Hand-over after the customer visit: mounting ears for a 2U network device

The customer builds a 2U network device and needs a pair of mounting ears to fix it in 19 inch racks. Many of its sites have wall racks with front posts only, so the device must hang from the front. The pair goes in every device carton and is also sold as a spare: 50,000 pairs a year.

**Device.** It is 442.6 mm wide and weighs up to 15 kg, with its centre of mass up to 160 mm behind the front panel. Each side wall has four M4 threaded holes in a rectangle 70 mm high and 25.6 mm deep, centred on the device's height. The front two are 18 mm behind the front panel, which must finish flush with the front of the ears. Side vents start 60 mm behind the panel and must stay open.

**Rack.** EIA-310 / IEC 60297, 2U: panel 482.6 mm wide and 88.1 mm high at most, fixing holes 465.1 mm across and 76.2 mm up, 9.5 mm square holes, 450 mm between posts. Older racks are up to 2 mm out across, either way. Sites use #10-32, M5 or M6 rack screws.

**Use.** Cables and elbows push the device sideways with up to 250 N at its centre of mass. Nothing may bend permanently. A technician must be able to take the device out from the front with a screwdriver. The ears are handled bare-handed, live in dry indoor rooms and must match the device's light silver-grey.

**Mass and price.** 250 g a pair at most, without screws, because the cartons go by air. Aim for 1.80 euro a pair, finished, with tooling paid separately.

**Our side.** We are a general metalware firm with cutting, pressing, folding, machining, welding and painting under one roof, and a toolroom. Regular suppliers cover castings, extrusions, mouldings, plating, springs and fasteners.

## Design

**1. What the device does to its two front posts**

The worst case is 15 kg at 160 mm behind the front, with a 250 N side push at that point.

- The post face ends up 4 mm behind the front panel, so the weight acts on a 156 mm lever. The device tips rear-down, which presses the tops of the ears on the posts and pulls on the lower rack screws. Taking the upper screws as the pivot, each lower screw carries 147 N x 156 / (2 x 76.2) = 150 N.
- The side push also turns the device: 250 x 156 / 465.1 = 84 N forward on one ear and back on the other, or 42 N a screw.
- The worst lower screw therefore holds about 192 N.

**2. Two angles, and one part for both sides**

A short leg reaches outward in front of the post, and a long leg lies along the device wall. The rack and the device's hole pattern are both symmetric about middle height, so I make the ear symmetric too. Turned over, the right ear is the left one. A handed pair would need two sets of dies, more press set-ups and two stocks of ears, which works against the price aim.

**3. The gap beside the device sets the sheet**

Between device and post there is (450 - 442.6) / 2 = 3.7 mm a side, and only 2.7 mm in a rack that is 2 mm narrow.

- **4 mm sheet** makes the device 450.6 mm wide. It does not enter even a true rack.
- **3 mm sheet** makes it 448.6 mm, too wide for the 448 mm rack. The pair would weigh about 265 g even as plain single-layer angles.
- **1.5 mm sheet** fits, but its bend reaches about 320 MPa, worked as in section 4 with the rack screw in the middle of its slot. Cheap galvanised steel usually yields near 250 MPa.
- **2 mm sheet** gives 446.6 mm. I take this, in galvanised steel S250GD: cheap, easily welded, and protected under the paint.

Pan-head M4 screws stand more than 2 mm proud, which is too much here. I use countersunk ones (DIN 965), in 4.4 mm holes sunk at 90 degrees to 8 mm. The 2.2 mm high head then stands 0.2 mm proud, so the device measures 447.0 mm over the heads, plus about 0.3 mm of paint.

**4. A second layer where the rack screws press**

Each slot leaves a strip only 2.1 mm high between itself and the flange's end, and the screw head presses on it. The post's 9.5 mm square hole leaves part of that strip unsupported. One 2 mm layer is limber there, so I weld a 2 mm backing plate behind the flange, making it 4 mm thick. Two layers are twice as stiff as one when loose and up to eight times where the welds make them act together.

A flat hem would save the weld. But it folds zinced sheet back on itself along the edge that people handle, and its two layers of slots would line up only as well as the fold lands.

The backing plate cannot cross the bend, so the flange's root stays a single layer. There the 192 N acts 8.75 mm from the bend. Spread at 45 degrees and cut off by the flange's end 5.6 mm away, it loads a strip 14.35 mm wide: 192 x 8.75 / (14.35 x 2² / 6) = 176 MPa. With the screw at the outer end of its slot this rises to about 198 MPa. DX51D usually yields near 250 MPa, but the grade guarantees no minimum. A test would therefore clear only its own coil, so the sheet is S250GD, which guarantees 250 MPa. It may crack sooner in the tight bend than DX51D.

**5. Slots that forgive the rack**

The flange reaches 19.7 mm from the device wall. At 20 mm the pair would be 482.6 mm wide bare, but about 482.9 mm with paint, 0.3 mm over the limit. Slot centres lie 11.25 mm from the device wall, 8.45 mm from the free edge and 76.2 mm apart. Each slot is 12 mm across by 7 mm high. An M6 screw can move 3 mm either way across and 0.5 mm up or down; a #10-32 has more.

The backing plate's slots are 0.4 mm larger all round (12.8 x 7.8 mm), so a small shift in the welding jig does not narrow the opening.

**6. A tight bend, paid for with a second die**

The inside radius is 0.5 mm. The backing plate ends where the bend begins, 0.5 mm from the side plate, so it is 17.2 mm wide and keeps rims of 2.05 mm at the free edge and 2.35 mm at the bend. A 1.6 mm radius would cut the second to 1.25 mm. The price is a second stroke and a risk of cracks in the bend.

**7. Outline**

- Height is 87.4 mm, inside the 88.1 mm limit.
- Depth is 51.3 mm. That leaves 7.7 mm behind the rear hole centres and stops 8.7 mm short of the vents.
- Free corners are R3, and the edges of outlines and slots are rounded to R0.2 for bare hands.

**8. Making 100,000 of each piece a year**

This number pays for progressive dies. Laser cutting and folding would handle every blank singly, which does not suit the price.

- **Ear:** a progressive die punches the chassis holes, trims, makes the first bend and cuts off. A second die tightens the bend and then pierces the slots. They lie 2.75 mm from the radius and would pull oval if punched flat.
- **Countersinks:** cut in a jig, guided by the punched holes. The cone is 1.8 mm deep in 2 mm sheet, too deep to press in cleanly.
- **Backing plate:** pierced and parted off in one progressive die, from the same sheet. Only 1.7 mm is left between each slot and the plate's end, so the slots are pierced while the strip is still wide.
- **Both:** tumbled, so that no burr holds the layers apart.
- **Bought for the kit:** eight M4 countersunk screws, four #10-32 rack screws, four cage nuts and a printed mounting sheet.

**9. From press to rack**

1. Lay a backing plate behind each flange. Push both layers against common stops at the free edge and one end.
2. Make three spot welds on the line between the slots and dress them flush.
3. Clean, then paint silver-grey all over. Welding comes first because paint would insulate the joint.
4. Pack two ears with the loose hardware and the mounting sheet. They are separate pieces, laid out with 31.3 mm between their device faces.
5. On site, screw the ears to the device with flanges forward and outward. Fit the cage nuts, slide the device in until the backing plates meet the posts, start the lower screws, then the upper ones, level and tighten.

**10. Check against the brief**

| Target | Verdict |
|---|---|
| 15 kg at 160 mm, 250 N sideways, no permanent bend | To be tested. By hand, the pull on the worst lower screw gives about 200 MPa at the bend, against the 250 that S250GD guarantees |
| Panel 482.6 wide, 88.1 high at most | Met at nominal sizes: 87.4 mm high, and 442.6 + 2 x 19.7 + 0.3 = 482.3 mm wide with paint |
| Between posts, 2 mm narrow | Met at nominal sizes, with only about 0.35 mm a side to spare: about 447.3 mm over the screw heads, with the ears' paint, in 448. The customer must still state the device's width tolerance; it has to fit in this gap and in the 0.3 mm left on the panel width |
| Hole spacing 2 mm out; #10-32, M5, M6 | Met: 1 mm a side needed, 3 mm available with M6 |
| Device holes; flush front | Met: 70 x 25.6 mm, first column 18 mm back |
| Vents open from 60 mm | Met: ears end at 51.3 mm |
| Out from the front with a screwdriver | Missed for a technician alone: four rack screws, then straight out, but a second person or a lift must carry the device. No screw is captive. Open until the customer says whether every site has such help; if not, the design needs a support that holds the device once the screws are out |
| Bare hands, dry rooms, colour | Outline and slot edges met at R0.2; zinc under paint suits the rooms; colour to be tested against a device |
| 250 g a pair | Met: about 220 g by volume |
| 1.80 euro a pair | Not costed; pieces, welding, paint and kit must be priced before release. One ear for both sides, one sheet for both pieces and progressive dies serve it |

Trade-offs, and what they leave open:

- The R0.5 bend may crack. Section the first articles and one ear from each coil. If cracks show, the radius must grow and the backing plate get narrower to suit.
- The flange's root is a single layer. The overhang pulls on the lower rack screws, so they must never be left out. Upper screws alone would each pull 147 x 156 / (2 x 5.6) = 2,050 N, too much for any ear this thin. The kit's mounting sheet therefore says: lower screws in first and out last, while a second person or a lift carries the device.
- The countersinks leave a land of only 0.2 mm.
- The painted ears are no earth path. The device needs its own cord or stud, which the customer has yet to confirm.

I sign the release once the tests named above are passed, the price is worked out and the customer has answered the open points.

design.py (build123d, millimetres) builds the pieces and their assembly, and ends with product, the parts list, where each made piece names the folder of its shop programs. Its other words: joins: how the copies of a body hold; order: each copy with the way it comes from, and how far; stands: false if it is held, hung or bolted down; mounted: what a wall, door or bench holds; part_of: the larger machine; carries: the load of its use; yearly: how many are made in a year; spec: the ratings, loads, sizes and flows of such a product; tools: tool points with their payload.

FILE: design.py
"""2U rack mounting ear pair: two like ears, each with a backing plate welded behind its flange."""
from build123d import *


SHEET = 2.0
HEIGHT = 87.4
DEPTH = 51.3  # front face to rear edge
WIDTH = 19.7  # device face to the flange's free edge, with room for paint inside the 482.6 panel width
CORNER_R = 3.0
EDGE_R = 0.2  # the tumbled edges of outlines and slots
BEND_R = 0.5  # inside, as restruck

# 19 inch rack, 2U (EIA-310): slots for #10-32, M5 or M6 screws
DEVICE_WIDTH = 442.6
RACK_HOLES_ACROSS = 465.1
SLOT_PITCH = 76.2
SLOT_LENGTH = 12.0
SLOT_WIDTH = 7.0
SLOT_OUT = (RACK_HOLES_ACROSS - DEVICE_WIDTH) / 2  # slot's centre to the device face
SLOT_EDGE = WIDTH - SLOT_OUT  # slot's centre to the free edge

# Device's side wall: four M4 countersunk screws (DIN 965, head 7.5), within 0.25 of flush
HOLE_D = 4.4
SINK_D = 8.0
SINK_ANGLE = 90
HOLE_FIRST = 18.0  # behind the front face
HOLE_PITCH_X = 25.6
HOLE_PITCH_Z = 70.0
HOLES = [(x, z) for x in (HOLE_FIRST, HOLE_FIRST + HOLE_PITCH_X) for z in (HOLE_PITCH_Z / 2, -HOLE_PITCH_Z / 2)]

BACKING_GAP = BEND_R  # slit to the side plate: the backing plate ends where the bend begins
BACKING_WIDTH = WIDTH - SHEET - BACKING_GAP
SLOT_RELIEF = 0.4  # the backing plate's slots are this much larger all round

PAIR_GAP = 31.3

DEVICE_KG = 15
DEVICE_CENTRE = 160  # its centre of mass behind the front face
SIDE_PUSH = 250  # newtons, at that centre


def make_ear():
    """Origin: at middle height, where the planes of the front face and the device face meet."""
    with BuildPart() as ear:
        with BuildSketch():
            Rectangle(DEPTH, SHEET, align=(Align.MIN, Align.MAX))  # side plate
            Rectangle(SHEET, WIDTH, align=(Align.MIN, Align.MAX))  # flange
        extrude(amount=HEIGHT / 2, both=True)
        fillet(ear.edges().filter_by(Axis.Z).sort_by_distance((SHEET, -SHEET, 0))[0], BEND_R)
        fillet(ear.edges().filter_by(Axis.Z).sort_by_distance((0, 0, 0))[0], BEND_R + SHEET)
        rear_corners = ear.edges().filter_by(Axis.Y).group_by(Axis.X)[-1]
        flange_corners = ear.edges().filter_by(Axis.X).group_by(Axis.Y)[0]
        fillet(rear_corners + flange_corners, CORNER_R)
        with BuildSketch(Plane.YZ):
            with Locations((-SLOT_OUT, 0)), GridLocations(0, SLOT_PITCH, 1, 2):
                SlotOverall(SLOT_LENGTH, SLOT_WIDTH)
        extrude(amount=SHEET, mode=Mode.SUBTRACT)
        slot_edges = ear.edges(Select.LAST).filter_by(Plane.YZ)
        rear_edges = ear.edges().filter_by(Axis.Z).group_by(Axis.X)[-1]  # their rounding runs on all round the ear
        fillet(slot_edges + rear_edges, EDGE_R)
        with Locations(Plane.XZ.offset(SHEET)), Locations(*HOLES):
            CounterSinkHole(HOLE_D / 2, SINK_D / 2, SHEET, SINK_ANGLE)
    return ear.part


def make_backing_plate():
    """Alike on both faces. Origin: on the welded one, in the middle of the free edge."""
    with BuildPart() as plate:
        with BuildSketch() as outline:
            Rectangle(BACKING_WIDTH, HEIGHT, align=(Align.MIN, Align.CENTER))
            fillet(outline.vertices().group_by(Axis.X)[0], CORNER_R)
            with Locations((SLOT_EDGE, 0)), GridLocations(0, SLOT_PITCH, 1, 2):
                SlotOverall(SLOT_LENGTH + 2 * SLOT_RELIEF, SLOT_WIDTH + 2 * SLOT_RELIEF, mode=Mode.SUBTRACT)
        extrude(amount=SHEET)
        fillet(plate.edges().filter_by(Plane.XY), EDGE_R)
    return plate.part


if __name__ == "__main__":
    ear, backing_plate = make_ear(), make_backing_plate()
    right = Location((0, -PAIR_GAP / 2, HEIGHT / 2))
    left = Location((0, PAIR_GAP / 2, HEIGHT / 2), (180, 0, 0))  # the same ear, turned over
    behind_flange = Location((SHEET, -WIDTH, 0)) * Location(Plane.YZ)
    assembly = Compound(children=[
        right * ear,  # Ear-1
        left * ear,  # Ear-2
        right * behind_flange * backing_plate,  # Backing plate-1
        left * behind_flange * backing_plate,  # Backing plate-2
    ])

STEEL = "galvanised steel S250GD"
FINISH = "#a9adb0 paint"
WEIGHT = round(DEVICE_KG * 9.81)
SIDE_PLATE_Y = (PAIR_GAP + SHEET) / 2
SCREWS_X = HOLE_FIRST + HOLE_PITCH_X / 2
YAW_PULL = round(SIDE_PUSH * (DEVICE_CENTRE - SCREWS_X) / DEVICE_WIDTH)  # forward on one ear, back on the other

product = {
    "name": "2U rack mounting ear pair",
    "yearly": 50000,
    "part_of": "2U rack-mounted network device",
    # Loose in the kit and left out here: eight M4 screws, four #10-32 screws, four cage nuts (one for each slot),
    # and the mounting sheet
    # The ears are coated all over and are no earth path: the device is earthed by its own cord or stud
    "pieces": {
        "Ear": {"folder": "ear", "material": STEEL, "finish": FINISH},
        "Backing plate": {"folder": "backing_plate", "material": STEEL, "finish": FINISH},
    },
    # Three spot welds an ear, on the line between the slots, dressed flush before coating
    "joins": [["Backing plate-1", "Ear-1", "weld"], ["Backing plate-2", "Ear-2", "weld"]],
    # The welding jig pushes both layers against common stops at the free edge and at one end
    "order": [
        {"put": ["Ear-1", "Ear-2"]},
        {"put": ["Backing plate-1", "Backing plate-2"], "from": [1, 0, 0], "travel": DEPTH},
    ],
    "stands": False,
    # The backing plates lie on the posts, and the rack screws clamp the flanges with them
    "mounted": ["Backing plate-1", "Backing plate-2"],
    "carries": [{"on": ["Ear-1", "Ear-2"], "newtons": WEIGHT}],
    "spec": {
        "size": [DEPTH, PAIR_GAP + 2 * WIDTH, HEIGHT],
        "grams": 220,
        "rated_kg": DEVICE_KG,
        # The two ears form this face together, once they are screwed to the device
        "mates": [["Ear-1", "rack 19 2U"], ["Ear-2", "rack 19 2U"]],
        # Four rack screws are undone, and the ears come out with the device
        "swap": {"pull": [-1, 0, 0], "grip": "Ear-1", "tools": True},
        # The stiff device passes its weight, the side push and that push's yaw to each ear's four screws
        "loads": [
            {"on": copy, "newtons": newtons, "way": way, "at": [x, side * SIDE_PLATE_Y, HEIGHT / 2]}
            for copy, side in (("Ear-1", -1), ("Ear-2", 1))
            for newtons, way, x in ((WEIGHT / 2, [0, 0, -1], DEVICE_CENTRE),
                                    (SIDE_PUSH / 2, [0, 1, 0], SCREWS_X),
                                    (YAW_PULL, [-side, 0, 0], SCREWS_X))
        ],
    },
}
